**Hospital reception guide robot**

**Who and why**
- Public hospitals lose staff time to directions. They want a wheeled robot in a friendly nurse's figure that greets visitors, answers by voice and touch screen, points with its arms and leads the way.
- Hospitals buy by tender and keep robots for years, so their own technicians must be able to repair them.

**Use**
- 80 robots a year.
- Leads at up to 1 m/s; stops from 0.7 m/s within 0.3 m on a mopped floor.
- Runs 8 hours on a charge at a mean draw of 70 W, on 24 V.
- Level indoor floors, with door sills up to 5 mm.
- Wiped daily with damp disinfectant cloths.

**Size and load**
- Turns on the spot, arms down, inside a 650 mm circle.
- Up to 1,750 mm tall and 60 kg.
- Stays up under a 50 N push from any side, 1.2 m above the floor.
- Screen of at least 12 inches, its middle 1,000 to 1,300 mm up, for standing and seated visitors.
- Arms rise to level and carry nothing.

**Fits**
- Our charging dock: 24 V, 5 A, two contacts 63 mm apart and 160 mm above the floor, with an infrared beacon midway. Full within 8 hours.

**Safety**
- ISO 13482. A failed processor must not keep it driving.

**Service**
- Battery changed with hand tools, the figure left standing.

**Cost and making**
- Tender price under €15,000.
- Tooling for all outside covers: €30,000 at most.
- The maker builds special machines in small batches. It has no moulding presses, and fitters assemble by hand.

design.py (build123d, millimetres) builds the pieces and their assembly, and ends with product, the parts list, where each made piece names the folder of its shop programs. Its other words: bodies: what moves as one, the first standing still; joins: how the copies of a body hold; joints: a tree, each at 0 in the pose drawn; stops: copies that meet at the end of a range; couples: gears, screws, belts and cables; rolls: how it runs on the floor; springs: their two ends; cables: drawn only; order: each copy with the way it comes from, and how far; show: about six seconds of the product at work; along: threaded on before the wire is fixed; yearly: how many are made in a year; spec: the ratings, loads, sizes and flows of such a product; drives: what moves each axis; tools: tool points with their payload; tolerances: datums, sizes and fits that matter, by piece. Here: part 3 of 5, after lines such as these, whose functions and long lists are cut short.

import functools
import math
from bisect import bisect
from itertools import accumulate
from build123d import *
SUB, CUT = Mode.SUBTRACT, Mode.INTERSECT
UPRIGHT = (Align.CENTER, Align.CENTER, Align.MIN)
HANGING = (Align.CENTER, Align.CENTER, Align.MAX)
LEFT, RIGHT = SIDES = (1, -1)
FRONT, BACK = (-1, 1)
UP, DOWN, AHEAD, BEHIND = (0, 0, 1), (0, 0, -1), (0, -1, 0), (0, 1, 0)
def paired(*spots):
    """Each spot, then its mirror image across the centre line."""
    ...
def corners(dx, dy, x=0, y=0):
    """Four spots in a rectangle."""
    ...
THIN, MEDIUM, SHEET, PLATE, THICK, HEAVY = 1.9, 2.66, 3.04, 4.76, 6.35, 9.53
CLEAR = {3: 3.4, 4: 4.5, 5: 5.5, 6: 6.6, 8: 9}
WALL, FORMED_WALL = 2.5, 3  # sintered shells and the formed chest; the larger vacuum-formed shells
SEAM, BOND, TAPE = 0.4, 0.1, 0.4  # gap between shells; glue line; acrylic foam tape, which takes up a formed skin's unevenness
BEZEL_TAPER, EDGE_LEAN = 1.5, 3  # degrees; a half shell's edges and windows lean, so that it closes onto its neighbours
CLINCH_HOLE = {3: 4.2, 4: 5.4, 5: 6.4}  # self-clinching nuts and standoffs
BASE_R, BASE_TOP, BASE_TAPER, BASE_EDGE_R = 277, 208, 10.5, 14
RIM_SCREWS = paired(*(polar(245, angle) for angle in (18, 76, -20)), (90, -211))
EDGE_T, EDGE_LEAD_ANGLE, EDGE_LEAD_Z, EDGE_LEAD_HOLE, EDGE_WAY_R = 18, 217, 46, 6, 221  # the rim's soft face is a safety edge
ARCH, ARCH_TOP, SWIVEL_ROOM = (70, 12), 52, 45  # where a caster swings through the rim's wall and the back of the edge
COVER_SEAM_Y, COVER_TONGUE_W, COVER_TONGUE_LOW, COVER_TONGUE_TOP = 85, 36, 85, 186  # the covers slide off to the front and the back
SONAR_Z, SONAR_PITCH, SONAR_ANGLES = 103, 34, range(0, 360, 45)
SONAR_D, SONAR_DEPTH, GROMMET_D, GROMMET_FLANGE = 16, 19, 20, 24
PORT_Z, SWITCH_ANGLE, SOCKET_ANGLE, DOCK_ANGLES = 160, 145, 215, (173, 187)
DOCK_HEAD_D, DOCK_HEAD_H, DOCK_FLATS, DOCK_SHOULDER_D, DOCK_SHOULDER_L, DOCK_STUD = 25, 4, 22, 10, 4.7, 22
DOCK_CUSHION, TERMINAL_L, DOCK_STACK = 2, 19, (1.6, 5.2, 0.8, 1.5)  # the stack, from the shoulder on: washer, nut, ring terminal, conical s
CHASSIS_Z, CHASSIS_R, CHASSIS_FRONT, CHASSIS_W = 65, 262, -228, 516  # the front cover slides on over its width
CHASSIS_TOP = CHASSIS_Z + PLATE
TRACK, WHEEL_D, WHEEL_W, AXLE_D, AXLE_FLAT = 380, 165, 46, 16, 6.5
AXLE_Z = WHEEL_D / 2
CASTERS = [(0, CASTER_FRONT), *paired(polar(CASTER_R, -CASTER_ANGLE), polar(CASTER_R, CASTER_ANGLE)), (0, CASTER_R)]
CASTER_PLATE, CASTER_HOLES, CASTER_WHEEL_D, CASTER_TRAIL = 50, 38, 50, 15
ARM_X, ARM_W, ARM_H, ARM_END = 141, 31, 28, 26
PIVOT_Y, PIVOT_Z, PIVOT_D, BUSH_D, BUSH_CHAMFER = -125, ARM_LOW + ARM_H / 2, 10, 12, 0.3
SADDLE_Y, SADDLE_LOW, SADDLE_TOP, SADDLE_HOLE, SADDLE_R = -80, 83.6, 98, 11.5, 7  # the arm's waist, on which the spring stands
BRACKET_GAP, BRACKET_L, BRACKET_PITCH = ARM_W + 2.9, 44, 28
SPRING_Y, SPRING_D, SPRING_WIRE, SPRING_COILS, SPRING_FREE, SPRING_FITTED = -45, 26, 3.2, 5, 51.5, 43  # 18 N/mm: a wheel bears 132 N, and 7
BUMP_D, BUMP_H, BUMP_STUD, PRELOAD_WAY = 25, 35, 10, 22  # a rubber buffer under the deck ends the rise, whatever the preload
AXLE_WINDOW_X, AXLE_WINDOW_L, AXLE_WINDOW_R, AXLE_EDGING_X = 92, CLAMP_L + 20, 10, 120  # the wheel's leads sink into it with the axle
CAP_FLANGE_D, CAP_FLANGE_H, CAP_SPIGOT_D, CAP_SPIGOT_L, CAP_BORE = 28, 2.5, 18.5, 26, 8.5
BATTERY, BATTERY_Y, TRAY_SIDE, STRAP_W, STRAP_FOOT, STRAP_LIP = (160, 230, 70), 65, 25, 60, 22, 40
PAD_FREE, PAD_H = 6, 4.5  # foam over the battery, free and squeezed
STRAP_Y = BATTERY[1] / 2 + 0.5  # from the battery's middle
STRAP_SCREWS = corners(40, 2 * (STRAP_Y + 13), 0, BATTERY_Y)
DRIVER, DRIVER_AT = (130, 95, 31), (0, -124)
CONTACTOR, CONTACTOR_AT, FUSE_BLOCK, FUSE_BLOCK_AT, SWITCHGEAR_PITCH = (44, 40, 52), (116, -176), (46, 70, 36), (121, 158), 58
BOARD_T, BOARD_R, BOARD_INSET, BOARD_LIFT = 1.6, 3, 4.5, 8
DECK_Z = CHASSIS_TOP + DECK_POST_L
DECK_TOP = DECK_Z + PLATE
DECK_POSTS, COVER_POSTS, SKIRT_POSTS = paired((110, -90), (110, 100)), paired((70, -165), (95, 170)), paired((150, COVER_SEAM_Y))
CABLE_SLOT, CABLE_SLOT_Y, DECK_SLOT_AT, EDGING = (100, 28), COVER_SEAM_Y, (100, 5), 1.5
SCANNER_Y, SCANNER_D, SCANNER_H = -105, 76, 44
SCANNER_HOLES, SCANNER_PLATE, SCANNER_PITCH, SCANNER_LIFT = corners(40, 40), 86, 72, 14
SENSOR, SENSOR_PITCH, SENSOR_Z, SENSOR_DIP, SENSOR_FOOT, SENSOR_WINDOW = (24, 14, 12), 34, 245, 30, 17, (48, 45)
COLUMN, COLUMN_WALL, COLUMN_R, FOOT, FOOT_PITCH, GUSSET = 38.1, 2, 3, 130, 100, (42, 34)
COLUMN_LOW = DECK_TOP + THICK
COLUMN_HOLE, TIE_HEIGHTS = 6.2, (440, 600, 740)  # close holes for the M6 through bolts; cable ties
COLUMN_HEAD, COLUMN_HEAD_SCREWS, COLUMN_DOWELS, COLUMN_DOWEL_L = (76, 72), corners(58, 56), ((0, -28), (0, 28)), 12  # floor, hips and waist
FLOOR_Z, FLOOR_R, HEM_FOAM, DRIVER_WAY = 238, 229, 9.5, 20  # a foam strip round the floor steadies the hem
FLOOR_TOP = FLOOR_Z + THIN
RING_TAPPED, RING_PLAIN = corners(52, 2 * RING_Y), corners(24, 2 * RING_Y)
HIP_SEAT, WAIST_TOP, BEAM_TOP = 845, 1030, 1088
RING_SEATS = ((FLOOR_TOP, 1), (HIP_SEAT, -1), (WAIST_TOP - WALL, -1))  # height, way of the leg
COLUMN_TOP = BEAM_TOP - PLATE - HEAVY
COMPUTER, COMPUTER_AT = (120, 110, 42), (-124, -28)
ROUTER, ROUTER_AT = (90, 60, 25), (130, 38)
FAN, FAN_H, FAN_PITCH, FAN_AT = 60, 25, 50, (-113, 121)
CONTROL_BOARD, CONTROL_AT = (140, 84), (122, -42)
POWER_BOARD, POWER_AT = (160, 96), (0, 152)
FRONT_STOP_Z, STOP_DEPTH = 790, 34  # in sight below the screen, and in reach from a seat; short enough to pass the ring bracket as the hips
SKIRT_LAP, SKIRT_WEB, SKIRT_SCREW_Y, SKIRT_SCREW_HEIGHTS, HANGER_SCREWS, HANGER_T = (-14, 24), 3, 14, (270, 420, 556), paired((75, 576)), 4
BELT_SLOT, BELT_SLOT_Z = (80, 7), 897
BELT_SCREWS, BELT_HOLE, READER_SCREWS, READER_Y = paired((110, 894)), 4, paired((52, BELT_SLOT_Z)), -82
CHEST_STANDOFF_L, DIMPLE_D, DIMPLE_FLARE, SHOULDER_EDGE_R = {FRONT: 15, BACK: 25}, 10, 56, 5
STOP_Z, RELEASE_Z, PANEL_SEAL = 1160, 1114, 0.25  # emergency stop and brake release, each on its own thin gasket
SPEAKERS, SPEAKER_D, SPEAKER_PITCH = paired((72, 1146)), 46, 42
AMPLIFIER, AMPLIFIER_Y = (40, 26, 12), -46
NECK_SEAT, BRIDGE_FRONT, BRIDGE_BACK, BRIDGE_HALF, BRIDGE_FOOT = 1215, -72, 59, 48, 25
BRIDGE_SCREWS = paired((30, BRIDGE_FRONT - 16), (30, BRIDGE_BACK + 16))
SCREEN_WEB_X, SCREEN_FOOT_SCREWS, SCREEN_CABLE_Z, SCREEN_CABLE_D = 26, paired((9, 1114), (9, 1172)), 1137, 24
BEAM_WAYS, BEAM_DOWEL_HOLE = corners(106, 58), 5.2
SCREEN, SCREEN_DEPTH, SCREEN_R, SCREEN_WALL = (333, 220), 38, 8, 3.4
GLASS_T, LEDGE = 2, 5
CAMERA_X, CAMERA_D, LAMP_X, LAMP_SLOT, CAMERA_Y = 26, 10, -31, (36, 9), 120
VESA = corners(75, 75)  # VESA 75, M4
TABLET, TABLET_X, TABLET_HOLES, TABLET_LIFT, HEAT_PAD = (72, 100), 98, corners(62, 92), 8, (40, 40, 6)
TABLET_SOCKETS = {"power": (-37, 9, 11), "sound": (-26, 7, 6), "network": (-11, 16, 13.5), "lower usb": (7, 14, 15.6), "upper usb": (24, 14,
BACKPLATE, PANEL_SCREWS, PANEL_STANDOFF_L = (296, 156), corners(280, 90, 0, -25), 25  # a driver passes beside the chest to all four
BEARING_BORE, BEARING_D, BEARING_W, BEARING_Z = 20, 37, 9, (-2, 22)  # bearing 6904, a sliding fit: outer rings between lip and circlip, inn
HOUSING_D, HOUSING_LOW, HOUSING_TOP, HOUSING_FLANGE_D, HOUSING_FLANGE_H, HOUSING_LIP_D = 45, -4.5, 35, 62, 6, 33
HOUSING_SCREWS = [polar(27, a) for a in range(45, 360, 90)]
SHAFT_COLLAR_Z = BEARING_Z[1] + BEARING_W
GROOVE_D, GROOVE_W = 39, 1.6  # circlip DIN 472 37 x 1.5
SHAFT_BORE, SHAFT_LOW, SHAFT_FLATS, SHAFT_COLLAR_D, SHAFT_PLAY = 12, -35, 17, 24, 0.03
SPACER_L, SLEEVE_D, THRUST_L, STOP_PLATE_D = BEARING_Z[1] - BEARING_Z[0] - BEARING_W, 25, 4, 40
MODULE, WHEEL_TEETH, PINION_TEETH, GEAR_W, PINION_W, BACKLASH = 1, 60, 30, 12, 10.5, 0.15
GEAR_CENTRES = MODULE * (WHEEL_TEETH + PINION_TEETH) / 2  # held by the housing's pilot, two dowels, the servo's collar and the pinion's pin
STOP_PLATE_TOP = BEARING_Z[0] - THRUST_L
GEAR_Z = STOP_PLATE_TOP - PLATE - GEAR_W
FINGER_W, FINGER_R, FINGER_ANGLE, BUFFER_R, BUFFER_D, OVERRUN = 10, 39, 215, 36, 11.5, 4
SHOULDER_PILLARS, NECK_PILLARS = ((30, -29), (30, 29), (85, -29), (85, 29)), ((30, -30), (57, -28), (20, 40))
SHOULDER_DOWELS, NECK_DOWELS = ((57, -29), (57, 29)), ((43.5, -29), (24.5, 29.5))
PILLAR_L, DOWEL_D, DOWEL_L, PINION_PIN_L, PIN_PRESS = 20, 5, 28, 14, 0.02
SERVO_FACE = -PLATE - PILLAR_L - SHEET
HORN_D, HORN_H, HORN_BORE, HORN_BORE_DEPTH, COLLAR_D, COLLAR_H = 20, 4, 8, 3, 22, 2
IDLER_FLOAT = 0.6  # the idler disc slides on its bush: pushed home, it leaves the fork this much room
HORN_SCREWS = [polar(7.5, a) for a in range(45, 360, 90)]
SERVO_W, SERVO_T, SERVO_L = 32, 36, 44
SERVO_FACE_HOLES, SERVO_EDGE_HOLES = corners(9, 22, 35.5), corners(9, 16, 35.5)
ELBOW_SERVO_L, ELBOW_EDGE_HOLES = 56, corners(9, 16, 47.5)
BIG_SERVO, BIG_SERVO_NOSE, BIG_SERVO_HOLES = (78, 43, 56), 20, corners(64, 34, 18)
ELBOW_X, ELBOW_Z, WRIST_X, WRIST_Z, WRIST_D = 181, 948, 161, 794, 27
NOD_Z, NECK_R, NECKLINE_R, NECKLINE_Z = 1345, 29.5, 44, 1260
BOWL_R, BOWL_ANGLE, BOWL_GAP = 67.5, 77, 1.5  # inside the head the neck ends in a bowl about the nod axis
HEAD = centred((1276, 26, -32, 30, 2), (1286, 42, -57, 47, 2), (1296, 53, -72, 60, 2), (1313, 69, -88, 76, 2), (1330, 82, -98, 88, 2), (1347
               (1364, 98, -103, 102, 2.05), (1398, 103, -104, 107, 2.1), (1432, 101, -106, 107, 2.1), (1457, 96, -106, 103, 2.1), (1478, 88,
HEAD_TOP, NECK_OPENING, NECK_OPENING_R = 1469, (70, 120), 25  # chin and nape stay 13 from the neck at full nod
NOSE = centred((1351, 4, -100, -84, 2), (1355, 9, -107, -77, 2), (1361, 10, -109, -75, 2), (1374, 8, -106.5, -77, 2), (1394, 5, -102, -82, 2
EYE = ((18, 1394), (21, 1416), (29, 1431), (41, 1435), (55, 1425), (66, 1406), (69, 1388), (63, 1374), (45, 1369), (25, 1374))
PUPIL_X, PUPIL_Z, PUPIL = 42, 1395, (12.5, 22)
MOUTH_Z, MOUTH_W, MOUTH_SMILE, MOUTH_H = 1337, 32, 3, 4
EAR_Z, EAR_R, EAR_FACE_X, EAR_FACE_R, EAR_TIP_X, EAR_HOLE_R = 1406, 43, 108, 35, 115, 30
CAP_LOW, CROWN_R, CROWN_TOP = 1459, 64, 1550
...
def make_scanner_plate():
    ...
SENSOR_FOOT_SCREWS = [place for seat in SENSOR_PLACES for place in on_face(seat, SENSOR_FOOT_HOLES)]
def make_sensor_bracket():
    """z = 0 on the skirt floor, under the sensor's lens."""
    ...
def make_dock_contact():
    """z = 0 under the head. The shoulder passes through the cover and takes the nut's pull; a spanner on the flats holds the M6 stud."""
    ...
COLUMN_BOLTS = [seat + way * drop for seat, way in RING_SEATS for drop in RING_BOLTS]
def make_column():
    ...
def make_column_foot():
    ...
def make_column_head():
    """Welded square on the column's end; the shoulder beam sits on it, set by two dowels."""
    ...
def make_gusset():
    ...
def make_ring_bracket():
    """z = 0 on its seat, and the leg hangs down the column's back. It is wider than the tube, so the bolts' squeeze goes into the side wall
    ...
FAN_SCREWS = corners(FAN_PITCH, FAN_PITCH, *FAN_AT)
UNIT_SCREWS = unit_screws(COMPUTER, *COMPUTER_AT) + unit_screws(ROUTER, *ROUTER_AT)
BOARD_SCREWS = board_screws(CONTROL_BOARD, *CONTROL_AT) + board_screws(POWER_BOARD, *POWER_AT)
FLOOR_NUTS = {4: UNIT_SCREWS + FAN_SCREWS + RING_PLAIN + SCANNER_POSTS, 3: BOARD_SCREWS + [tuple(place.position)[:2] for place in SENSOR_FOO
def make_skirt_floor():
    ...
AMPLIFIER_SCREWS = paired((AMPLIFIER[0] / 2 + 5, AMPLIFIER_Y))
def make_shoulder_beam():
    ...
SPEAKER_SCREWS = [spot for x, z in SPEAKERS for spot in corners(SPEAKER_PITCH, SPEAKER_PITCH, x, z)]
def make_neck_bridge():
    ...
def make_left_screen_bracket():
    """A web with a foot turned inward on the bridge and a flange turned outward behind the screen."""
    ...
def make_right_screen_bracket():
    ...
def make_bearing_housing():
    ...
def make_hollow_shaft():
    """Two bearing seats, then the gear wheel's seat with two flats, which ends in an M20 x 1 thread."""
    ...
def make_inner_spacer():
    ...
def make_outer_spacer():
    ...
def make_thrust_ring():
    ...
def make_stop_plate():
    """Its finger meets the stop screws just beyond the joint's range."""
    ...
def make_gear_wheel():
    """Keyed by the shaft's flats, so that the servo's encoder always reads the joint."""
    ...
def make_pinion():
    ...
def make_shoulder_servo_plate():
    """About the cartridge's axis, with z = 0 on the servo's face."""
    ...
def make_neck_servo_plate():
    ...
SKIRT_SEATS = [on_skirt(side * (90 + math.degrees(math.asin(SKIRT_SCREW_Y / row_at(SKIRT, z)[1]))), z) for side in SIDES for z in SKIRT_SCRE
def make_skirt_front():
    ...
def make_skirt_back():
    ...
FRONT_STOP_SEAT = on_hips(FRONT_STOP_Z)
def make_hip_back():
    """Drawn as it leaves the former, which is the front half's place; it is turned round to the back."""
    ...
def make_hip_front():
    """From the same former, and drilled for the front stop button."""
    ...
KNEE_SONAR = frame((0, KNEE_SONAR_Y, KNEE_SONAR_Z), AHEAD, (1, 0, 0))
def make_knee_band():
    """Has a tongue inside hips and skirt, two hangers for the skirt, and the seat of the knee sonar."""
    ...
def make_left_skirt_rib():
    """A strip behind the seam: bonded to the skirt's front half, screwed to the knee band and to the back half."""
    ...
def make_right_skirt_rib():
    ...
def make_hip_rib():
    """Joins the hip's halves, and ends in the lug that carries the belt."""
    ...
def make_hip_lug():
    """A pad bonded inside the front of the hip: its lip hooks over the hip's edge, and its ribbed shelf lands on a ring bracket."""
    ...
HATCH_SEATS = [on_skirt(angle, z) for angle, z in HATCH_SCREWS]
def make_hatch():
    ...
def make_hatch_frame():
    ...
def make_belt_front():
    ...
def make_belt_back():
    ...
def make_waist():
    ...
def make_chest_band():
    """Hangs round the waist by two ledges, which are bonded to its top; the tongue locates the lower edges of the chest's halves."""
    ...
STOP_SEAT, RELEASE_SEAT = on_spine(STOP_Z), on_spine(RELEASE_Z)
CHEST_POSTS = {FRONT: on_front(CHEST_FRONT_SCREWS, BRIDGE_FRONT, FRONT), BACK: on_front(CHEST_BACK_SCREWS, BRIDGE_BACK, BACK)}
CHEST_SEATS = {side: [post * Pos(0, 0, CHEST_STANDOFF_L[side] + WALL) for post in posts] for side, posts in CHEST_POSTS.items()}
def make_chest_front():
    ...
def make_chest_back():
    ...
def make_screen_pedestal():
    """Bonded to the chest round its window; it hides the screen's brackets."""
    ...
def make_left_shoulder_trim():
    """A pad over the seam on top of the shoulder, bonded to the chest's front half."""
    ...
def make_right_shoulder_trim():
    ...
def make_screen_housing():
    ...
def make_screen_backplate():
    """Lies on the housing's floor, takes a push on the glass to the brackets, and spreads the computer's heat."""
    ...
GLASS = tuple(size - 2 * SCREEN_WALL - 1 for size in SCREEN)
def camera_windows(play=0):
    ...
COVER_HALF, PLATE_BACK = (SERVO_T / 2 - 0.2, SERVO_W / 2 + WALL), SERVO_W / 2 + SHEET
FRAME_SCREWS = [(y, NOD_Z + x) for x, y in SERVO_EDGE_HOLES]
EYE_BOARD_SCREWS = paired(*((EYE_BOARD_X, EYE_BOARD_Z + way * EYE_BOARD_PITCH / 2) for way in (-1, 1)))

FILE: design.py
def make_head_frame():
    (x0, z0), (x1, z1), top_half = HEAD_SCREWS[0], HEAD_SCREWS[2], CAP_SCREWS[0][0] + 8
    side = [(x0 + 7, z0 - 7), (x1 + 6, z1 + 7), (top_half, z1 + 40), (top_half, FRAME_TOP)]
    with BuildPart() as plate:
        extrude(Plane.YZ * bent([(CAP_SCREWS[0][1] + 9, FRAME_TOP), (FRAME_Y - MEDIUM, FRAME_TOP), (FRAME_Y - MEDIUM, z0 - 7)], MEDIUM), x1 + 10, both=True)
        add(through(outline(*side, *[(-x, z) for x, z in reversed(side)]), -40, 40), mode=CUT)
        with BuildSketch() as windows:
            with Locations(*paired((44, 1400))):
                RectangleRounded(40, 64, 8)
            with Locations((0, 1476)):
                RectangleRounded(64, 44, 8)
        add(through(windows.sketch, -40, 0), mode=SUB)
        drill(on_front(HEAD_SCREWS + FRAME_SCREWS + EYE_BOARD_SCREWS, FRAME_Y, BACK), CLEAR[3])
        drill(on_plan(CAP_SCREWS, FRAME_TOP), CLINCH_HOLE[3], 2 * MEDIUM)
    return plate.part


def eye_outline(side, grow=0):
    middle = Vector(PUPIL_X, PUPIL_Z)
    points = [p + (p - middle).normalized() * grow for p in (Vector(*spot) for spot in EYE)]
    return Face(Wire(Edge.make_spline([Vector(side * p.X, p.Y) for p in points], periodic=True)))


def eye_opening(side, play=0):
    """It widens toward the front."""
    return Solid.make_loft([(Plane.XZ.offset(y) * eye_outline(side, grow - play)).outer_wire() for y, grow in ((62, -1.8), (122, 1.6))])


def pupil_outline(grow=0):
    return Face(Wire(Edge.make_ellipse(PUPIL[0] + grow, PUPIL[1] + grow, Plane((PUPIL_X, PUPIL_Z, 0)))))


def ear_place(side):
    return frame((0, 0, EAR_Z), (side, 0, 0), UP)


def neck_opening(wall=0):
    """The opening under the head or, with a wall, the lip round it, which reaches in to the neck's bowl."""
    with BuildPart() as opening:
        with BuildSketch(Plane.XY.offset(HEAD[0][0] - 1)):
            RectangleRounded(*(size + 2 * wall for size in NECK_OPENING), NECK_OPENING_R + wall)
        extrude(amount=50)
    return opening.part


def head_forms(side):
    skin, room = half_body(HEAD, side), half_body(HEAD, side, WALL)
    windows = [beyond(((200, HEAD_TOP, 0),), 1, side=side)]
    if side == FRONT:
        skin, room = skin + body(NOSE), room + body(NOSE, WALL, NOSE[0][0] + 4, NOSE[-1][0] - 9)
        bosses = [insert_boss(seat) for seat in on_front(HEAD_SCREWS, FACE_SEAT, FRONT)]
        with BuildPart() as mouth:
            with BuildSketch(facing(-90, FRONT)):
                SlotArc(Edge.make_three_point_arc((-MOUTH_W / 2 + 2, MOUTH_Z + 1), (0, MOUTH_Z + 1 - MOUTH_SMILE), (MOUTH_W / 2 - 2, MOUTH_Z + 1)), MOUTH_H - 1)
            extrude(amount=20, taper=-EDGE_LEAN)
        windows += [mouth.part, *map(eye_opening, SIDES)]
    else:
        bosses, wells = zip(*(screw_well(seat, 3) for seat in on_front(HEAD_SCREWS, FRAME_Y + REAR_STANDOFF_L, BACK)))
        windows += wells
    ball = Solid.make_sphere(BOWL_R + BOWL_GAP, Plane((0, 0, NOD_Z), x_dir=(0, -side, 0), z_dir=UP))
    return skin, room - [*bosses, neck_opening(WALL) - ball], windows, [neck_opening(), *(peg(ear_place(s), 2 * EAR_HOLE_R, 20, start=88) for s in SIDES)]


def make_face_shell():
    return half_shell(head_forms(FRONT), parting(FRONT))


def make_head_back():
    return half_shell(head_forms(BACK), parting(BACK))


@functools.cache
def make_left_eye_lens():
    """A light diffuser that is bonded into the tapered opening of the eye."""
    with BuildPart() as lens:
        add(eye_opening(LEFT, BOND) & half_body(HEAD, FRONT, -0.3))
        add(half_body(HEAD, FRONT, WALL + 1.6), mode=SUB)
        add(through(pupil_outline(BOND), -130, -40), mode=SUB)
    return lens.part


def make_right_eye_lens():
    return mirrored(make_left_eye_lens())


@functools.cache
def make_left_pupil():
    """An opaque plug that masks the middle of the lens."""
    with BuildPart() as pupil:
        add(through(pupil_outline(), -130, -40)[0] & half_body(HEAD, FRONT, -0.3))
        add(half_body(HEAD, FRONT, WALL + 1.6), mode=SUB)
    return pupil.part


def make_right_pupil():
    return mirrored(make_left_pupil())


EAR_BORE = 2 * EAR_HOLE_R - 12


def make_ear_ring():
    """About z, which points out of the head. Its spigot enters the ear hole, and its underside is taped to the shell."""
    spigot, low, to_ear = 2 * EAR_HOLE_R - 0.6, 90, ear_place(LEFT).inverse()
    with BuildPart() as ear:
        add(turned((2 * EAR_R, low), (2 * EAR_R, 100), (2 * EAR_R - 5, 105), (2 * EAR_FACE_R, EAR_FACE_X), (EAR_BORE, EAR_FACE_X), (EAR_BORE, low)))
        add(half_body(HEAD, BACK, -2 * BOND).moved(to_ear), mode=SUB)
        add(turned((EAR_BORE, 105), (spigot, 105), (spigot, low + 5), (spigot - 2, low + 4), (EAR_BORE, low + 4)))
        split(bisect_by=Plane.XZ)
        mirror(about=Plane.XZ)
    return ear.part


def make_ear_cover():
    radius, rise = EAR_FACE_R - 2, EAR_TIP_X - EAR_FACE_X
    with BuildPart() as cover:
        with BuildSketch(Plane.XZ):
            with BuildLine():
                TangentArc((0, rise), (radius, 1), tangent=(1, 0))
                Polyline((radius, 1), (radius, 0), (EAR_BORE / 2 - BOND, 0), (EAR_BORE / 2 - BOND, -2), (EAR_BORE / 2 - 2, -2), (EAR_BORE / 2 - 2, 2), (0, rise - 2.5), (0, rise))
            make_face()
        revolve(axis=Axis.Z)
    return cover.part


def cap_forms():
    def hull(wall):
        with BuildPart() as cap:
            add(peg(frame((0, 0, CROWN_TOP - wall), DOWN), 2 * (CROWN_R - 4 - wall), 42 - wall, 8))
            fillet(cap.edges().group_by(Axis.Z)[-1], 8 - wall)
            add(body(CAP, wall, CAP[0][0] + wall, CAP[-1][0] - wall))
        return cap.part

    bosses, wells = zip(*(screw_well(seat, 3) for seat in on_plan(CAP_SCREWS, FRAME_TOP)))
    mouths = on_plan(MIC_HOLES, MIC_Z + MIC_SEAL_H)
    ducts, ports = [peg(mouth, MIC_DUCT_D, 20) for mouth in mouths], [peg(mouth, MIC_PORT, 20, start=-1) for mouth in mouths]
    return hull(0), hull(WALL) - [*bosses, *ducts, *(pilot_boss(seat, 8.5) for seat in on_plan(MIC_SCREWS, MIC_Z))], [*wells, *ports], []


CAP_CAMERA = frame((0, row_at(CAP, CAP_CAMERA_Z)[2], CAP_CAMERA_Z), AHEAD, (1, 0, 0))


def make_cap():
    with BuildPart() as cap:
        add(half_shell(cap_forms(), Plane.XY.offset(CAP_LOW)))
        drill([CAP_CAMERA], CAP_CAMERA_D, 6)
    return cap.part


# Circuit boards, bare

def bare_board(size, holes, radius=BOARD_R):
    with BuildPart() as board:
        with BuildSketch():
            RectangleRounded(*size, radius)
        extrude(amount=BOARD_T)
        drill(holes, 3.2)
    return board.part


EYE_BOARD_HOLES = [(0, way * EYE_BOARD_PITCH / 2) for way in (-1, 1)]


def make_power_board():
    return bare_board(POWER_BOARD, board_screws(POWER_BOARD))


def make_controller_board():
    return bare_board(CONTROL_BOARD, board_screws(CONTROL_BOARD))


def make_eye_board():
    return bare_board(EYE_BOARD, EYE_BOARD_HOLES, EYE_BOARD_R)


# Bought parts, modelled simply

WAVE = 0.5  # wave washers, as set
KEY = {3: 2.5, 4: 3, 5: 4, 6: 5, 8: 6}
ACROSS_FLATS = {3: 5.5, 4: 7, 6: 10, 8: 13, 16: 19, 20: 30, 22: 25}


def socket_screw(head, d, length, top, key):
    with BuildPart() as screw:
        add(turned((0, -length), (0.8 * d, -length), (d, 0.1 * d - length), *head, (0, top)))
        with BuildSketch(Plane.XY.offset(top)):
            RegularPolygon(key / 2, 6, major_radius=False)
        extrude(amount=-0.35 * d, mode=SUB)
    return screw.part


def cap_screw(d, length):
    head = {3: 5.5, 4: 7, 5: 8.5, 6: 10, 8: 13}[d]
    return socket_screw([(d, 0), (head, 0), (head, 0.9 * d), (0.9 * head, d)], d, length, d, KEY[d])


def button_screw(d, length):
    head = {3: 5.7, 4: 7.6, 5: 9.5, 6: 10.5}[d]
    return socket_screw([(d, 0), (head, 0), (head, 0.08 * d), (0.9 * head, 0.22 * d), (0.8 * d, 0.55 * d)], d, length, 0.55 * d, KEY[d] * 0.8)


def shoulder_screw():
    """ISO 7379, 10 x 40 with M8; the shoulder is ground to f9."""
    return socket_screw([(8, -40), (9.3, -40), (9.96, -39.6), (9.96, 0), (16, 0), (16, 6.4), (14.8, 7)], 8, 53, 7, 5)


def tapping_screw(length):
    return turned((0, -length), (0.6, -length), (2.9, 2.3 - length), (2.9, 0), (5.5, 0), (5.5, 1.4), (3.6, 2.4), (0, 2.4))


def nut(d, height, collar=0, bore=True):
    with BuildPart() as hexagon:
        with BuildSketch():
            RegularPolygon(ACROSS_FLATS[d] / 2, 6, major_radius=False)
        extrude(amount=height)
        if collar:
            Cylinder(0.45 * ACROSS_FLATS[d], height + collar, align=UPRIGHT)
        if bore:
            Hole(d / 2)
    return hexagon.part


def clinch_nut(d):
    """Its body stands on z = 0, and its shank is pressed into the sheet."""
    outer, height = {3: (6.3, 1.5), 4: (7.9, 2), 5: (8.7, 2)}[d]
    return turned((d, -0.9), (CLINCH_HOLE[d], -0.9), (CLINCH_HOLE[d], 0), (outer, 0), (outer, height), (d, height))


def hex_bolt(d, length):
    return nut(d, 0.66 * d, bore=False) + peg(Location(), d, length, start=-length)


def hung(piece):
    """The same piece, hanging from z = 0."""
    with BuildPart() as part:
        add(piece.moved(Pos(0, 0, -piece.bounding_box().max.Z)))
    return part.part


def hub_motor_stator():
    """About z, which points outward from the middle of the wheel; x is up."""
    reach = TRACK / 2 - ARM_X + ARM_W / 2 + 4
    with BuildPart() as stator:
        Cylinder(60, 28)
        Cylinder(AXLE_D / 2, reach, align=HANGING)
        add(block(-AXLE_D, -AXLE_FLAT, -AXLE_D, AXLE_D, -reach, -WHEEL_W / 2 - 4), mode=SUB)
    return stator.part


def hub_motor_wheel():
    with BuildPart() as wheel:
        Cylinder(WHEEL_D / 2, WHEEL_W)
        fillet(wheel.edges().filter_by(GeomType.CIRCLE), 12)
        Cylinder(60.5, 28.2, mode=SUB)
        Cylinder(AXLE_D / 2 + 0.03, WHEEL_W, align=HANGING, mode=SUB)
        with Locations((0, 0, WHEEL_W / 2), (0, 0, -WHEEL_W / 2)):
            Cylinder(62, 6, mode=SUB)
    return wheel.part


def caster_plate():
    """Casters stand on z = 0 and trail toward +y."""
    with BuildPart() as plate:
        with BuildSketch(Plane.XY.offset(CHASSIS_Z)):
            RectangleRounded(CASTER_PLATE, CASTER_PLATE, 5)
        extrude(amount=-2.5)
        add(turned((0, 63), (38, 63), (38, 56.6), (10, 56.6), (10, 53.9), (14, 53.9), (14, 52), (0, 52)))
        drill(on_plan(corners(CASTER_HOLES, CASTER_HOLES), CHASSIS_Z), CLEAR[5])
    return plate.part


CASTER_AXLE = frame((0, CASTER_TRAIL, CASTER_WHEEL_D / 2), (1, 0, 0))


def caster_fork():
    axle = CASTER_WHEEL_D / 2
    with BuildPart() as fork:
        add(ring(38, 10.1, 2.5).moved(Pos(0, 0, 54)))
        for x in (-12.7, 10.2):
            extrude(Plane.YZ.offset(x) * outline((-13, 55), (13, 55), (CASTER_TRAIL + 9, axle - 8), (CASTER_TRAIL - 8, axle - 8)), 2.5, dir=(1, 0, 0))
        add(peg(CASTER_AXLE, 6, 27, start=-13.5))
    return fork.part


def caster_wheel():
    return ring(CASTER_WHEEL_D, 6.1, 20, 2)


def boxed_unit(size):
    """A closed unit that stands on z = 0, with a screw flange on each side."""
    with BuildPart() as unit:
        Box(*size, align=UPRIGHT)
        fillet(unit.edges().filter_by(Axis.Z), 3)
        Box(size[0] + 24, size[1] - 4, 2, align=UPRIGHT)
        drill(unit_screws(size), CLEAR[4])
    return unit.part


def plain_box(size, radius=3):
    with BuildPart() as box:
        Box(*size, align=UPRIGHT)
        fillet(box.edges().filter_by(Axis.Z), radius)
    return box.part


def battery():
    with BuildPart() as pack:
        Box(*BATTERY, align=UPRIGHT)
        fillet(pack.edges().filter_by(Axis.Y), 4)
    return pack.part


def fan():
    with BuildPart() as frame_:
        add(plain_box((FAN, FAN, FAN_H)))
        Hole(FAN / 2 - 2)
        Cylinder(13, FAN_H - 4, align=UPRIGHT)
        with PolarLocations(FAN / 4 + 3, 4):
            Box(FAN / 2 - 8, 3, 3, align=UPRIGHT)
        with Locations((0, 0, 12)), PolarLocations(18, 7):
            Box(15, 12, 1.2, rotation=(35, 0, 0))
        drill(corners(FAN_PITCH, FAN_PITCH), CLEAR[4])
    return frame_.part


def scanner():
    with BuildPart() as unit:
        add(turned((0, 0), (SCANNER_D, 0), (SCANNER_D, 24), (SCANNER_D - 8, 24), (SCANNER_D - 8, 25), (SCANNER_D - 3, 25), (SCANNER_D - 3, SCANNER_H - 2), (SCANNER_D - 7, SCANNER_H), (0, SCANNER_H)))
        drill(SCANNER_HOLES, 3, 8)
    return unit.part


def grommet(hole=GROMMET_D):
    """As sold: a little under size in its bore, and a little over in its hole."""
    bore, neck, flange = hole - GROMMET_D + SONAR_D - 0.5, hole + 0.6, hole - GROMMET_D + GROMMET_FLANGE
    return turned((bore, 1.5), (flange - 2, 1.5), (flange, 0.5), (flange, 0), (neck, 0), (neck, -7), (bore, -7))

def slot_edging(t):
    """A U strip round the cable slot of a plate that lies on z = 0."""
    with BuildPart() as strip:
        for grow, low, high in ((3, -EDGING, 0), (0.2, 0, t), (3, t, t + EDGING)):
            with BuildSketch(Plane.XY.offset(low)):
                SlotOverall(*(size + 2 * grow for size in CABLE_SLOT))
                SlotOverall(*(size - 2 * EDGING for size in CABLE_SLOT), mode=SUB)
            extrude(amount=high - low)
    return strip.part


def axle_edging():
    """A U strip round the inner end of the left axle's window, in a plate that lies on z = 0."""
    with BuildPart() as strip:
        for grow, low, high in ((3, -EDGING, 0), (0.2, 0, PLATE), (3, PLATE, PLATE + EDGING)):
            with BuildSketch(Plane.XY.offset(low)):
                add(axle_window(grow))
                add(axle_window(-EDGING), mode=SUB)
            extrude(amount=high - low)
        split(bisect_by=Plane.YZ.offset(AXLE_EDGING_X), keep=Keep.BOTTOM)
    return strip.part


def safety_edge():
    """A pressure-sensitive foam profile, stuck round the rim, its back scooped out at the casters; drawn without its butt joint"""
    with BuildPart() as strip:
        add(rim_form(skin=0))
        add(rim_form(), mode=SUB)
        extrude(base_plan(EDGE_T - 2), 2 * CHASSIS_Z, dir=UP, mode=SUB)
        add([peg(seat, 2 * SWIVEL_ROOM, ARCH_TOP) for seat in CASTER_SEATS], mode=SUB)
    return strip.part


def ring_terminal():
    """For an M6 stud; the crimp barrel points along +y."""
    with BuildPart() as terminal:
        with BuildSketch():
            Circle(6)
            Rectangle(4, TERMINAL_L, align=(Align.CENTER, Align.MIN))
        extrude(amount=DOCK_STACK[2])
        add(peg(frame((0, TERMINAL_L, DOCK_STACK[2] / 2), AHEAD), 5, 9))
        Hole(3.2)
    return terminal.part


def hem_strip():
    """A foam U strip round the skirt floor, which lies on z = 0; drawn free."""
    inner, edge, outer = 2 * (FLOOR_R - 6), 2 * FLOOR_R - 0.4, 2 * (FLOOR_R + HEM_FOAM)
    return turned((inner, -EDGING), (outer, -EDGING), (outer, 1), (outer - 9, 7), (inner, 7), (inner, THIN), (edge, THIN), (edge, 0), (inner, 0))


def cable_tie():
    """Round the column and the cables on both its sides; without its lock"""
    with BuildPart() as tie:
        with BuildSketch():
            RectangleRounded(COLUMN + 18, COLUMN + 2.4, 8.2)
            RectangleRounded(COLUMN + 15.6, COLUMN, 7, mode=SUB)
        extrude(amount=4.8)
    return tie.part


def sonar(offsets):
    """Transducers in front of their small board; z = 0 is the wall's outer face."""
    with BuildPart() as unit:
        with Locations((0, 0, -SONAR_DEPTH)):
            Box(offsets[-1] - offsets[0] + 20, 20, 5, align=UPRIGHT)
        with Locations(*[(x, 0, -SONAR_DEPTH) for x in offsets]):
            Cylinder(SONAR_D / 2, SONAR_DEPTH + 0.5, align=UPRIGHT)
    return unit.part


def panel_part(d, depth, *head):
    """A switch or socket: its head stands on z = 0, and its threaded barrel hangs below."""
    return turned((0, -depth), (d, -depth), (d, 0), *head, (0, head[-1][1]))


def bearing_outer_ring():
    mid = SLEEVE_D + 0.6
    return turned((mid, 0.3), (HOUSING_LIP_D - 0.4, 0.3), (HOUSING_LIP_D - 0.4, 0), (BEARING_D, 0), (BEARING_D, BEARING_W), (HOUSING_LIP_D - 0.4, BEARING_W), (HOUSING_LIP_D - 0.4, BEARING_W - 0.3), (mid, BEARING_W - 0.3))


def circlip():
    return ring(GROOVE_D, HOUSING_LIP_D, 1.5) - block(0, GROOVE_D, -4, 4, -1, 3)


def dowel(d, length):
    with BuildPart() as pin:
        Cylinder(d / 2, length, align=UPRIGHT)
        chamfer(pin.edges().filter_by(GeomType.CIRCLE), 0.4)
    return pin.part


def servo_edge_seats(holes):
    return [frame((x, way * SERVO_W / 2, y - SERVO_T / 2), (0, way, 0)) for way in SIDES for x, y in holes]


def servo_collar():
    """The pilot round a servo's output."""
    return ring(COLLAR_D - SHAFT_PLAY, HORN_D + 0.4, COLLAR_H)


def servo_case(length, edge_holes, face_holes=()):
    with BuildPart() as case:
        with BuildSketch():
            Circle(SERVO_W / 2)
            Rectangle(length, SERVO_W, align=(Align.MIN, Align.CENTER))
        extrude(amount=-SERVO_T)
        add(servo_collar())
        Hole(3.05)
        drill([*face_holes, *servo_edge_seats(edge_holes)], 3, 7)
    return case.part


def big_servo_case():
    with BuildPart() as case:
        with BuildSketch(), Locations((BIG_SERVO[0] / 2 - BIG_SERVO_NOSE, 0)):
            RectangleRounded(*BIG_SERVO[:2], 3)
        extrude(amount=-BIG_SERVO[2])
        add(servo_collar())
        Hole(3.05)
        drill(BIG_SERVO_HOLES, 3, 7)
    return case.part


def servo_output(thickness):
    """The horn with its centring bore, and the idler disc on the far side."""
    idler, end = -thickness - IDLER_FLOAT, -thickness - HORN_H
    with BuildPart() as output:
        add(turned((0, HORN_H), (HORN_D - 1, HORN_H), (HORN_D, HORN_H - 0.5), (HORN_D, 0.1), (6, 0.1), (6, idler), (HORN_D, idler), (HORN_D, end + 0.5), (HORN_D - 1, end), (0, end)))
        drill(HORN_SCREWS, 3, thickness + HORN_H + 1)
        drill([(0, 0, HORN_H)], HORN_BORE, HORN_BORE_DEPTH)
    return output.part


def speaker():
    with BuildPart() as unit:
        add(plain_box((52, 52, 2)))
        add(turned((0, 0), (SPEAKER_D - 2, 0), (30, -10), (30, -20), (0, -20)))
        add(turned((0, 2), (42, 2), (14, -4), (0, -2)), mode=SUB)
        drill(corners(SPEAKER_PITCH, SPEAKER_PITCH), CLEAR[3])
    return unit.part


def eared_unit(size, pitch, ear=0, screw=3):
    """A small module with a screw ear at each end, z = ear to ear + 1.6."""
    with BuildPart() as unit:
        Box(*size, align=UPRIGHT)
        with BuildSketch(Plane.XY.offset(ear)):
            SlotCenterToCenter(pitch, 3 * screw)
        extrude(amount=1.6)
        drill(paired((pitch / 2, 0)), CLEAR[screw])
    return unit.part


def module_board(shape, holes, chip):
    """A bought board on z = 0, with the room that its parts take."""
    with BuildPart() as board:
        extrude(shape, BOARD_T, dir=UP)
        Box(*chip, align=UPRIGHT)
        drill(holes, 3.2)
    return board.part


def interface_computer():
    """Its sockets face the middle of the screen; the processor is on its underside."""
    bare = module_board(RectangleRounded(*TABLET, 3), TABLET_HOLES, (24, 70, 5))
    with BuildPart() as board:
        add(bare)
        for y, width, height in TABLET_SOCKETS.values():
            with Locations((-TABLET[0] / 2, y, BOARD_T)):
                Box(18, width, height, align=(Align.MIN, Align.CENTER, Align.MIN))
    return board.part


PANEL_BACK = WALL - SCREEN_DEPTH + SHEET + PANEL_STANDOFF_L


def touch_panel():
    with BuildPart() as panel:
        with BuildSketch():
            RectangleRounded(*GLASS, SCREEN_R - SCREEN_WALL - 0.5)
        extrude(amount=-GLASS_T)
        Box(302, 184, -PANEL_BACK, align=HANGING)
        drill(on_plan(PANEL_SCREWS, PANEL_BACK, DOWN), 3, 5)
    return panel.part


def camera_bar():
    with BuildPart() as bar:
        with Locations((-6, CAMERA_Y - 2, -GLASS_T)):
            Box(90, 14, 5, align=HANGING)
        extrude(Plane.XY.offset(-GLASS_T) * camera_windows(0.15), GLASS_T - 0.2, dir=UP)
    return bar.part


def cap_camera():
    with BuildPart() as camera:
        Cylinder(CAP_CAMERA_D / 2 - 0.05, 4, align=HANGING)
        with Locations((0, 0, -4)):
            Box(12, 12, 5, align=HANGING)
    return camera.part


def standoff(length, stud, d=3):
    """Male-female; z = 0 at its shoulder."""
    return nut(d, length, bore=False) + peg(Location(), d, stud, start=-stud) - peg(Location(), d, 8, start=length - 8)


def flanged_bush(outside, length):
    """10 in the bore; z = 0 under its flange."""
    return turned((PIVOT_D, 1), (18, 1), (18, 0), (outside, 0), (outside, 1 - length), (PIVOT_D, 1 - length))


def copies(piece, places):
    return [place * piece for place in places]


def both_arms(spots):
    """Spots of the left arm, then those of the right."""
    return [(side * x, other) for side in SIDES for x, other in spots]


def on_arm_plates(spots):
    """Outside the front and the rear plate of the left arm, then of the right."""
    return [place for side in SIDES for way in (FRONT, BACK) for place in on_front([(side * x, z) for x, z in spots], way * PLATE_BACK, way)]


def arm_plate_places(way):
    return [Pos(0, way * (SERVO_W + SHEET) / 2, 0) * turn for turn in (Location(), HALF_TURN)]


def in_cartridges(z, turn=Location()):
    return [cartridge * Pos(0, 0, z) * turn for cartridge in CARTRIDGES]


HALF_TURN, UPSIDE_DOWN = Rot(0, 0, 180), Rot(180, 0, 0)
WHEELS = [frame((side * TRACK / 2, 0, AXLE_Z), (side, 0, 0), UP) for side in SIDES]
PIVOTS = [frame((side * ARM_X, PIVOT_Y, PIVOT_Z), (side, 0, 0), UP) for side in SIDES]
RINGS = [Pos(0, 0, seat) * Rot(0, 90 + 90 * way, 0) * turn for seat, way in RING_SEATS for turn in (Location(), HALF_TURN)]
FORKS = [*(Pos(side * ELBOW_X, 0, ELBOW_Z) for side in SIDES), Pos(0, 0, NOD_Z)]
ELBOW_SERVOS, NECK_SERVOS = [elbow(LEFT), elbow(RIGHT)], [NOD_SERVO, SERVO_SEATS[2]]
PILLARS, DOWELS = [SHOULDER_PILLARS, SHOULDER_PILLARS, NECK_PILLARS], [SHOULDER_DOWELS, SHOULDER_DOWELS, NECK_DOWELS]
STOP_SEATS = [place for c, spots in zip(CARTRIDGES, (SHOULDER_BUFFERS, SHOULDER_BUFFERS, NECK_BUFFERS)) for place in on_face(c, spots, -PLATE, True)]
PORTS = [on_base(angle, PORT_Z) for angle in (SWITCH_ANGLE, SOCKET_ANGLE, *DOCK_ANGLES)]
PORT_NUTS = [port * Pos(0, 0, -FORMED_WALL - sag) * UPSIDE_DOWN for port, sag in zip(PORTS, (0.3, 0.2))]
DOCK_LAYERS = [[port * Pos(0, 0, -depth) * Rot(0, 180, 0) for port in PORTS[2:]] for depth in accumulate(DOCK_STACK, initial=DOCK_SHOULDER_L)]
SCREEN_FLOOR = WALL - SCREEN_DEPTH
SPRING_TOP = SADDLE_TOP + SPRING_FITTED
BATTERY_SEAT = Pos(0, BATTERY_Y, CHASSIS_TOP + THIN)
STRAPS = [BATTERY_SEAT * HALF_TURN, BATTERY_SEAT]
SCANNER_SEAT = FLOOR_TOP + SCANNER_LIFT
TONGUE_ANGLE = math.degrees(math.asin(COVER_SEAM_Y / on_base(90, (COVER_TONGUE_LOW + COVER_TONGUE_TOP) / 2).position.X))
RING_GRIP, COLUMN_SPOTS = COLUMN / 2 + PLATE, [(0, z) for z in COLUMN_BOLTS]
GUSSETS = [Rot(0, 0, angle) * Pos(COLUMN / 2, 0, COLUMN_LOW) * Rot(90, 0, 0) for angle in range(0, 360, 90)]

if __name__ == "__main__":
    assembly = Compound(children=[
        make_chassis_plate(),  # Chassis plate-1
        make_bumper_rim(),  # Bumper rim-1
        safety_edge(),  # Safety edge-1
        *copies(ring(12, 4.3, 1), on_plan(RIM_SCREWS, CHASSIS_Z - FORMED_WALL, DOWN)),  # Rim washer
        *copies(button_screw(4, 8), on_plan(RIM_SCREWS, CHASSIS_Z - FORMED_WALL - 1, DOWN)),  # Rim screw
        *copies(axle_edging(), [Pos(0, 0, CHASSIS_Z) * turn for turn in (Location(), HALF_TURN)]),  # Axle edging
        *copies(eared_unit(SENSOR, SENSOR_PITCH), DROP_SEATS),  # Drop sensor
        *copies(button_screw(3, 5), [seat * Pos(0, 0, 1.6) for seat in DROP_SCREWS]),  # Drop sensor screw
        *copies(caster_plate(), CASTER_SEATS),  # Caster plate
        *copies(caster_fork(), on_plan(CASTERS, 0)),  # Caster fork
        *copies(caster_wheel(), [place * CASTER_AXLE * Pos(0, 0, -10) for place in on_plan(CASTERS, 0)]),  # Caster wheel
        *copies(button_screw(5, 8), on_plan(CASTER_SCREWS, CHASSIS_Z - 2.5, DOWN)),  # Caster screw
        *copies(make_swing_arm(), on_plan(paired((ARM_X, 0)), 0)),  # Swing arm
        *copies(make_axle_clamp(), on_plan(paired((ARM_X, 0)), AXLE_Z - AXLE_FLAT)),  # Axle clamp
        *copies(cap_screw(6, 25), on_plan([(side * ARM_X, y) for side in SIDES for _, y in CLAMP_SCREWS], AXLE_Z - AXLE_FLAT - HEAVY, DOWN)),  # Clamp screw, thread lock
        *copies(hub_motor_stator(), WHEELS),  # Hub motor stator
        *copies(hub_motor_wheel(), WHEELS),  # Hub motor wheel
        *copies(flanged_bush(BUSH_D + 0.04, 12), [pivot * turn * Pos(0, 0, ARM_W / 2) for pivot in PIVOTS for turn in (Location(), UPSIDE_DOWN)]),  # Pivot bush
        *copies(make_pivot_bracket(), on_plan(paired((ARM_X, PIVOT_Y)), CHASSIS_TOP)),  # Pivot bracket
        *copies(shoulder_screw(), [pivot * Pos(0, 0, BRACKET_GAP / 2 + SHEET) for pivot in PIVOTS]),  # Pivot screw
        *copies(nut(8, 6.8, 2.4), [pivot * UPSIDE_DOWN * Pos(0, 0, BRACKET_GAP / 2 + SHEET) for pivot in PIVOTS]),  # Pivot nut
        *copies(clinch_nut(5), on_plan(BRACKET_SCREWS, CHASSIS_TOP + SHEET)),  # Bracket nut
        *copies(button_screw(5, 10), on_plan(BRACKET_SCREWS, CHASSIS_Z, DOWN)),  # Bracket screw, thread lock
        *copies(hex_bolt(8, 90), on_plan(SPRING_SPOTS, CHASSIS_Z, DOWN)),  # Spring bolt
        *copies(nut(8, 6.8), on_plan(SPRING_SPOTS, CHASSIS_TOP)),  # Spring bolt nut
        *copies(make_suspension_spring(), on_plan(SPRING_SPOTS, SADDLE_TOP)),  # Suspension spring
        *copies(make_spring_cap(), on_plan(SPRING_SPOTS, SPRING_TOP)),  # Spring cap
        *copies(nut(8, 6.8, 2.4), on_plan(SPRING_SPOTS, SPRING_TOP + CAP_FLANGE_H)),  # Preload nut
        make_battery_tray(),  # Battery tray-1
        BATTERY_SEAT * battery(),  # Battery-1
        *copies(plain_box((STRAP_W - 6, STRAP_LIP - 8, PAD_FREE)), [strap * Pos(0, STRAP_Y - STRAP_LIP / 2, BATTERY[2] + PAD_H - PAD_FREE) for strap in STRAPS]),  # Battery pad
        *copies(make_battery_strap(), STRAPS),  # Battery strap
        *copies(button_screw(5, 10), on_plan(STRAP_SCREWS, CHASSIS_TOP + 2 * THIN)),  # Tray screw, thread lock
        Pos(*DRIVER_AT, CHASSIS_TOP) * boxed_unit(DRIVER),  # Motor driver-1
        Pos(*CONTACTOR_AT, CHASSIS_TOP) * eared_unit(CONTACTOR, SWITCHGEAR_PITCH, screw=4),  # Contactor-1
        Pos(*FUSE_BLOCK_AT, CHASSIS_TOP) * eared_unit(FUSE_BLOCK, SWITCHGEAR_PITCH, screw=4),  # Fuse block-1
        *copies(button_screw(4, 6), on_plan(DRIVER_SCREWS, CHASSIS_TOP + 2) + on_plan(SWITCHGEAR_SCREWS, CHASSIS_TOP + 1.6) + on_plan(UNIT_SCREWS, FLOOR_TOP + 2)),  # Unit screw, thread lock
        Pos(*CONTROL_AT, FLOOR_TOP + BOARD_LIFT) * make_controller_board(),  # Controller board-1
        Pos(*POWER_AT, FLOOR_TOP + BOARD_LIFT) * make_power_board(),  # Power board-1
        *copies(ring(6, 3.2, BOARD_LIFT), on_plan(BOARD_SCREWS, FLOOR_TOP)),  # Board spacer
        *copies(button_screw(3, 14), on_plan(BOARD_SCREWS, FLOOR_TOP + BOARD_LIFT + BOARD_T)),  # Board screw
        *copies(make_deck_post(), on_plan(DECK_POSTS, CHASSIS_TOP)),  # Deck post
        *copies(button_screw(6, 16), on_plan(DECK_POSTS, CHASSIS_Z, DOWN) + on_plan(DECK_POSTS, DECK_TOP) + on_plan(COVER_POSTS + SKIRT_POSTS, DECK_Z, DOWN) + on_plan(COVER_POSTS, BASE_TOP + 1.6)),  # Post screw
        *copies(ring(18, 6.4, 1.6), on_plan(COVER_POSTS, BASE_TOP)),  # Cover washer
        make_deck(),  # Deck-1
        Pos(*DECK_SLOT_AT, DECK_Z) * Rot(0, 0, 90) * slot_edging(PLATE),  # Deck edging-1
        *copies(panel_part(6, BUMP_STUD, (BUMP_D, 0), (BUMP_D, BUMP_H)), on_plan(BUMP_SPOTS, DECK_Z, DOWN)),  # Bump buffer
        *copies(make_cover_post(), on_plan(COVER_POSTS, DECK_TOP)),  # Cover post
        *copies(ring(8, 4.3, SCANNER_LIFT), on_plan(SCANNER_POSTS, FLOOR_TOP)),  # Scanner spacer
        Pos(0, SCANNER_Y, SCANNER_SEAT) * make_scanner_plate(),  # Scanner plate-1
        *copies(button_screw(4, 20), on_plan(SCANNER_POSTS, SCANNER_SEAT + THIN)),  # Scanner plate screw
        Pos(0, SCANNER_Y, SCANNER_SEAT) * UPSIDE_DOWN * scanner(),  # Laser scanner-1
        *copies(button_screw(3, 8), on_plan(SCANNER_SCREWS, SCANNER_SEAT + THIN)),  # Scanner screw
        *copies(make_sensor_bracket(), SENSOR_PLACES),  # Sensor bracket
        *copies(eared_unit(SENSOR, SENSOR_PITCH), [place * SENSOR_SEAT for place in SENSOR_PLACES]),  # Floor sensor
        *copies(button_screw(3, 6), [seat for place in SENSOR_PLACES for seat in on_face(place * SENSOR_SEAT, SENSOR_HOLES, 1.6)] + [seat * Pos(0, 0, MEDIUM) for seat in SENSOR_FOOT_SCREWS]),  # Sensor screw
        Pos(0, 0, DECK_TOP) * make_column_foot(),  # Column foot-1
        make_column(),  # Column-1
        Pos(0, 0, COLUMN_TOP) * make_column_head(),  # Column head-1
        *copies(dowel(DOWEL_D, COLUMN_DOWEL_L), on_plan(COLUMN_DOWELS, BEAM_TOP - 0.5, DOWN)),  # Column dowel
        *copies(button_screw(6, 16), on_plan(COLUMN_HEAD_SCREWS, BEAM_TOP)),  # Beam screw, thread lock
        *copies(make_gusset(), GUSSETS),  # Gusset
        *copies(cap_screw(8, 25), on_plan(FOOT_SCREWS, DECK_Z, DOWN)),  # Foot screw
        *copies(nut(8, 6.8, 2.4), on_plan(FOOT_SCREWS, COLUMN_LOW)),  # Foot nut
        make_base_cover_front(),  # Base cover front-1
        make_base_cover_back(),  # Base cover back-1
        *copies(make_cover_tongue(), [Rot(0, 0, TONGUE_ANGLE), Rot(0, 0, 180 - TONGUE_ANGLE)]),  # Cover tongue
        *copies(grommet(), [place for place, d in cover_wall_holes() if d == GROMMET_D] + [KNEE_SONAR]),  # Sonar grommet
        *copies(sonar((-SONAR_PITCH / 2, SONAR_PITCH / 2)), map(sonar_seat, SONAR_ANGLES)),  # Sonar pair
        DOCK_RECEIVER * sonar((0,)),  # Dock receiver-1
        PORTS[0] * panel_part(22, 30, (25, 0), (25, 1), (23, 2), (16, 2), (16, 3)),  # Power switch-1
        PORTS[1] * panel_part(16, 16, (19, 0), (19, 2), (15, 2), (15, 7)),  # Charge socket-1
        *copies(make_dock_contact(), PORTS[2:]),  # Dock contact
        *copies(nut(22, 3), [PORT_NUTS[0], STOP_SEAT * Pos(0, 0, -WALL - 0.25) * UPSIDE_DOWN, FRONT_STOP_SEAT * Pos(0, 0, -FORMED_WALL - 0.55) * UPSIDE_DOWN]),  # Switch nut
        *copies(nut(16, 3), [PORT_NUTS[1], RELEASE_SEAT * Pos(0, 0, -WALL - 0.1) * UPSIDE_DOWN]),  # Socket nut
        *copies(hung(ring(18, DOCK_SHOULDER_D + 0.2, DOCK_CUSHION)), DOCK_LAYERS[0]),  # Contact cushion
        *copies(ring(18, 6.4, DOCK_STACK[0]), DOCK_LAYERS[0]),  # Contact washer
        *copies(nut(6, DOCK_STACK[1]), DOCK_LAYERS[1] + DOCK_LAYERS[4]),  # Contact nut
        *copies(ring_terminal(), DOCK_LAYERS[2]),  # Ring terminal
        *copies(ring(14, 6.4, DOCK_STACK[3]), DOCK_LAYERS[3]),  # Terminal washer
        *copies(make_skirt_post(), on_plan(SKIRT_POSTS, DECK_TOP)),  # Skirt post
        make_skirt_floor(),  # Skirt floor-1
        Pos(0, CABLE_SLOT_Y, FLOOR_Z) * slot_edging(THIN),  # Floor edging-1
        Pos(0, 0, FLOOR_Z) * hem_strip(),  # Hem strip-1
        *copies(clinch_nut(4), on_plan(FLOOR_NUTS[4], FLOOR_Z, DOWN) + on_face(SCREEN_PLACE, VESA, -SCREEN_DEPTH - MEDIUM, True)),  # Clinch nut M4
        *copies(clinch_nut(3), on_plan(FLOOR_NUTS[3], FLOOR_Z, DOWN) + on_plan(CAP_SCREWS, FRAME_TOP - MEDIUM, DOWN)),  # Clinch nut M3
        *copies(button_screw(6, 12), on_plan(SKIRT_POSTS, FLOOR_TOP)),  # Floor screw
        *copies(make_ring_bracket(), RINGS),  # Ring bracket
        *copies(cap_screw(6, 60), on_front(COLUMN_SPOTS, -RING_GRIP, FRONT)),  # Column bolt
        *copies(nut(6, 5.2, 1.8), on_front(COLUMN_SPOTS, RING_GRIP, BACK)),  # Column nut
        *copies(cable_tie(), [Pos(0, 0, z) for z in TIE_HEIGHTS]),  # Cable tie
        *copies(button_screw(4, 10), on_plan(RING_PLAIN, FLOOR_TOP + PLATE)),  # Floor bracket screw
        *copies(button_screw(5, 10), on_plan(RING_TAPPED, HIP_SEAT + 5) + on_plan(RING_TAPPED, WAIST_TOP + WAVE) + on_plan(BRIDGE_SCREWS, BEAM_TOP + PLATE)),  # Frame screw
        *copies(ring(10, 5.3, WAVE), on_plan(RING_TAPPED, WAIST_TOP)),  # Waist washer
        Pos(*COMPUTER_AT, FLOOR_TOP) * boxed_unit(COMPUTER),  # Navigation computer-1
        Pos(*ROUTER_AT, FLOOR_TOP) * boxed_unit(ROUTER),  # Router-1
        Pos(*FAN_AT, FLOOR_TOP) * fan(),  # Fan-1
        *copies(cap_screw(4, 30), on_plan(FAN_SCREWS, FLOOR_TOP + FAN_H)),  # Fan screw
        make_skirt_front(),  # Skirt front-1
        make_skirt_back(),  # Skirt back-1
        make_left_skirt_rib(),  # Left skirt rib-1
        make_right_skirt_rib(),  # Right skirt rib-1
        *copies(ring(9, 3.2, 0.8), [seat * Pos(0, 0, 0.05) for seat in SKIRT_SEATS]),  # Skirt washer
        *copies(button_screw(3, 10), [seat * Pos(0, 0, 0.85) for seat in SKIRT_SEATS] + on_front(HANGER_SCREWS, SKIRT_WEB / 2 + HANGER_T, BACK)),  # Skirt screw
        make_hatch_frame(),  # Hatch frame-1
        make_hatch(),  # Hatch-1
        *copies(button_screw(3, 10), HATCH_SEATS),  # Hatch screw
        make_knee_band(),  # Knee band-1
        KNEE_SONAR * sonar((0,)),  # Knee sonar-1
        make_hip_front(),  # Hip front-1
        HALF_TURN * make_hip_back(),  # Hip back-1
        *copies(make_hip_rib(), [Location(), HALF_TURN]),  # Hip rib
        *copies(make_hip_lug(), [Location(), HALF_TURN]),  # Hip lug
        make_waist(),  # Waist-1
        make_chest_band(),  # Chest band-1
        make_belt_front(),  # Belt front-1
        make_belt_back(),  # Belt back-1
        facing(READER_Y - 10, BACK).location * Pos(0, -BELT_SLOT_Z) * eared_unit((86, 16, 40), 2 * READER_SCREWS[0][0], 10),  # Card reader-1
        make_shoulder_beam(),  # Shoulder beam-1
        *copies(grommet(), [*on_plan(BEAM_WAYS, BEAM_TOP), EDGE_WAY]),  # Cable grommet
        make_neck_bridge(),  # Neck bridge-1
        on_front([(0, SCREEN_CABLE_Z)], BRIDGE_FRONT + PLATE, BACK)[0] * grommet(SCREEN_CABLE_D),  # Screen grommet-1
        *copies(make_bearing_housing(), CARTRIDGES),  # Bearing housing
        *copies(cap_screw(4, 10), [place for c in CARTRIDGES for place in on_face(c, HOUSING_SCREWS, HOUSING_FLANGE_H)]),  # Housing screw
        *copies(bearing_outer_ring(), in_cartridges(BEARING_Z[0]) + in_cartridges(BEARING_Z[1])),  # Bearing outer ring
        *copies(ring(SLEEVE_D + 0.5, BEARING_BORE, BEARING_W), in_cartridges(BEARING_Z[0]) + in_cartridges(BEARING_Z[1])),  # Bearing inner ring
        *copies(make_outer_spacer(), in_cartridges(BEARING_Z[0] + BEARING_W)),  # Outer spacer
        *copies(make_inner_spacer(), in_cartridges(BEARING_Z[0] + BEARING_W)),  # Inner spacer
        *copies(circlip(), in_cartridges(SHAFT_COLLAR_Z)),  # Circlip
        *copies(make_hollow_shaft(), CARTRIDGES),  # Hollow shaft
        *copies(make_thrust_ring(), in_cartridges(STOP_PLATE_TOP)),  # Thrust ring
        *copies(make_stop_plate(), [place * turn for place, turn in zip(in_cartridges(STOP_PLATE_TOP - PLATE / 2), (Location(), UPSIDE_DOWN, Location()))]),  # Stop plate
        *copies(make_gear_wheel(), in_cartridges(GEAR_Z)),  # Gear wheel
        *copies(nut(20, 10), in_cartridges(GEAR_Z, UPSIDE_DOWN)),  # Shaft nut
        *copies(cap_screw(5, 6), STOP_SEATS),  # Stop screw, thread lock
        *copies(ring(BUFFER_D, 8, 5), STOP_SEATS),  # Stop buffer
        *copies(big_servo_case(), SERVO_SEATS[:2]),  # Shoulder servo case
        *copies(servo_output(BIG_SERVO[2]), SERVO_SEATS[:2]),  # Shoulder servo output
        *copies(servo_case(ELBOW_SERVO_L, ELBOW_EDGE_HOLES), ELBOW_SERVOS),  # Elbow servo case
        *copies(servo_output(SERVO_T), ELBOW_SERVOS),  # Elbow servo output
        *copies(servo_case(SERVO_L, SERVO_EDGE_HOLES, SERVO_FACE_HOLES), NECK_SERVOS),  # Servo case
        *copies(servo_output(SERVO_T), NECK_SERVOS),  # Servo output
        *copies(make_pinion(), [c * Pos(GEAR_CENTRES, 0, SERVO_FACE + HORN_H) for c in CARTRIDGES]),  # Pinion

        *copies(dowel(HORN_BORE, PINION_PIN_L), [seat * Pos(0, 0, HORN_H - HORN_BORE_DEPTH + 0.3) for seat in SERVO_SEATS]),  # Pinion pin
        *copies(button_screw(3, 14), [place for seat in SERVO_SEATS for place in on_face(seat, HORN_SCREWS, HORN_H + PINION_W)]),  # Pinion screw, thread lock
        *copies(make_shoulder_servo_plate(), in_cartridges(SERVO_FACE)[:2]),  # Shoulder servo plate
        in_cartridges(SERVO_FACE)[2] * make_neck_servo_plate(),  # Neck servo plate-1
        *copies(button_screw(3, 8), [place for seat, spots in zip(SERVO_SEATS, (BIG_SERVO_HOLES, BIG_SERVO_HOLES, SERVO_FACE_HOLES)) for place in on_face(seat, spots, SHEET)]),  # Servo screw
        *copies(standoff(PILLAR_L, 6, 4), [place for c, spots in zip(CARTRIDGES, PILLARS) for place in on_face(c, spots, -PLATE, True)]),  # Pillar
        *copies(dowel(DOWEL_D, DOWEL_L), [place for c, spots in zip(CARTRIDGES, DOWELS) for place in on_face(c, spots, 0, True)]),  # Servo dowel
        *copies(button_screw(4, 10), [place for c, spots in zip(CARTRIDGES, PILLARS) for place in on_face(c, spots, SERVO_FACE, True)]),  # Pillar screw, thread lock
        *copies(speaker(), on_front(SPEAKERS, BRIDGE_FRONT, FRONT)),  # Speaker
        Pos(0, AMPLIFIER_Y, BEAM_TOP) * eared_unit(AMPLIFIER, 2 * AMPLIFIER_SCREWS[0][0]),  # Amplifier-1
        *copies(button_screw(3, 6), on_front(SPEAKER_SCREWS, BRIDGE_FRONT - 2, FRONT) + on_plan(AMPLIFIER_SCREWS, BEAM_TOP + 1.6)),  # Audio screw
        make_left_screen_bracket(),  # Left screen bracket-1
        make_right_screen_bracket(),  # Right screen bracket-1
        *copies(button_screw(5, 8), on_front(SCREEN_FOOT_SCREWS, BRIDGE_FRONT - MEDIUM, FRONT)),  # Screen bracket screw
        *copies(standoff(CHEST_STANDOFF_L[FRONT], 6, 4), CHEST_POSTS[FRONT]),  # Front chest standoff
        *copies(standoff(CHEST_STANDOFF_L[BACK], 6, 4), CHEST_POSTS[BACK]),  # Rear chest standoff
        make_chest_front(),  # Chest front-1
        make_screen_pedestal(),  # Screen pedestal-1
        make_chest_back(),  # Chest back-1
        make_left_shoulder_trim(),  # Left shoulder trim-1
        make_right_shoulder_trim(),  # Right shoulder trim-1
        *copies(ring(9, 4.3, WAVE), CHEST_SEATS[FRONT] + CHEST_SEATS[BACK]),  # Chest washer
        *copies(button_screw(4, 8), [seat * Pos(0, 0, WAVE) for seat in CHEST_SEATS[FRONT] + CHEST_SEATS[BACK]]),  # Chest screw
        *copies(panel_part(22, STOP_DEPTH, (29, 0), (29, 9), (20, 9), (20, 14), (40, 14), (40, 19), (34, 23), (18, 25)), [seat * Pos(0, 0, PANEL_SEAL) for seat in (STOP_SEAT, FRONT_STOP_SEAT)]),  # Emergency stop button
        RELEASE_SEAT * Pos(0, 0, PANEL_SEAL) * panel_part(16, 24, (18, 0), (18, 1.5), (12, 1.5), (12, 2.5)),  # Brake release button-1
        SCREEN_PLACE * make_screen_housing(),  # Screen housing-1
        SCREEN_PLACE * Pos(0, 0, SCREEN_FLOOR) * make_screen_backplate(),  # Screen backplate-1
        *copies(ring(9, 4.3, WAVE), on_face(SCREEN_PLACE, VESA, SCREEN_FLOOR + SHEET)),  # Screen washer
        *copies(button_screw(4, 12), on_face(SCREEN_PLACE, VESA, SCREEN_FLOOR + SHEET + WAVE)),  # Screen screw
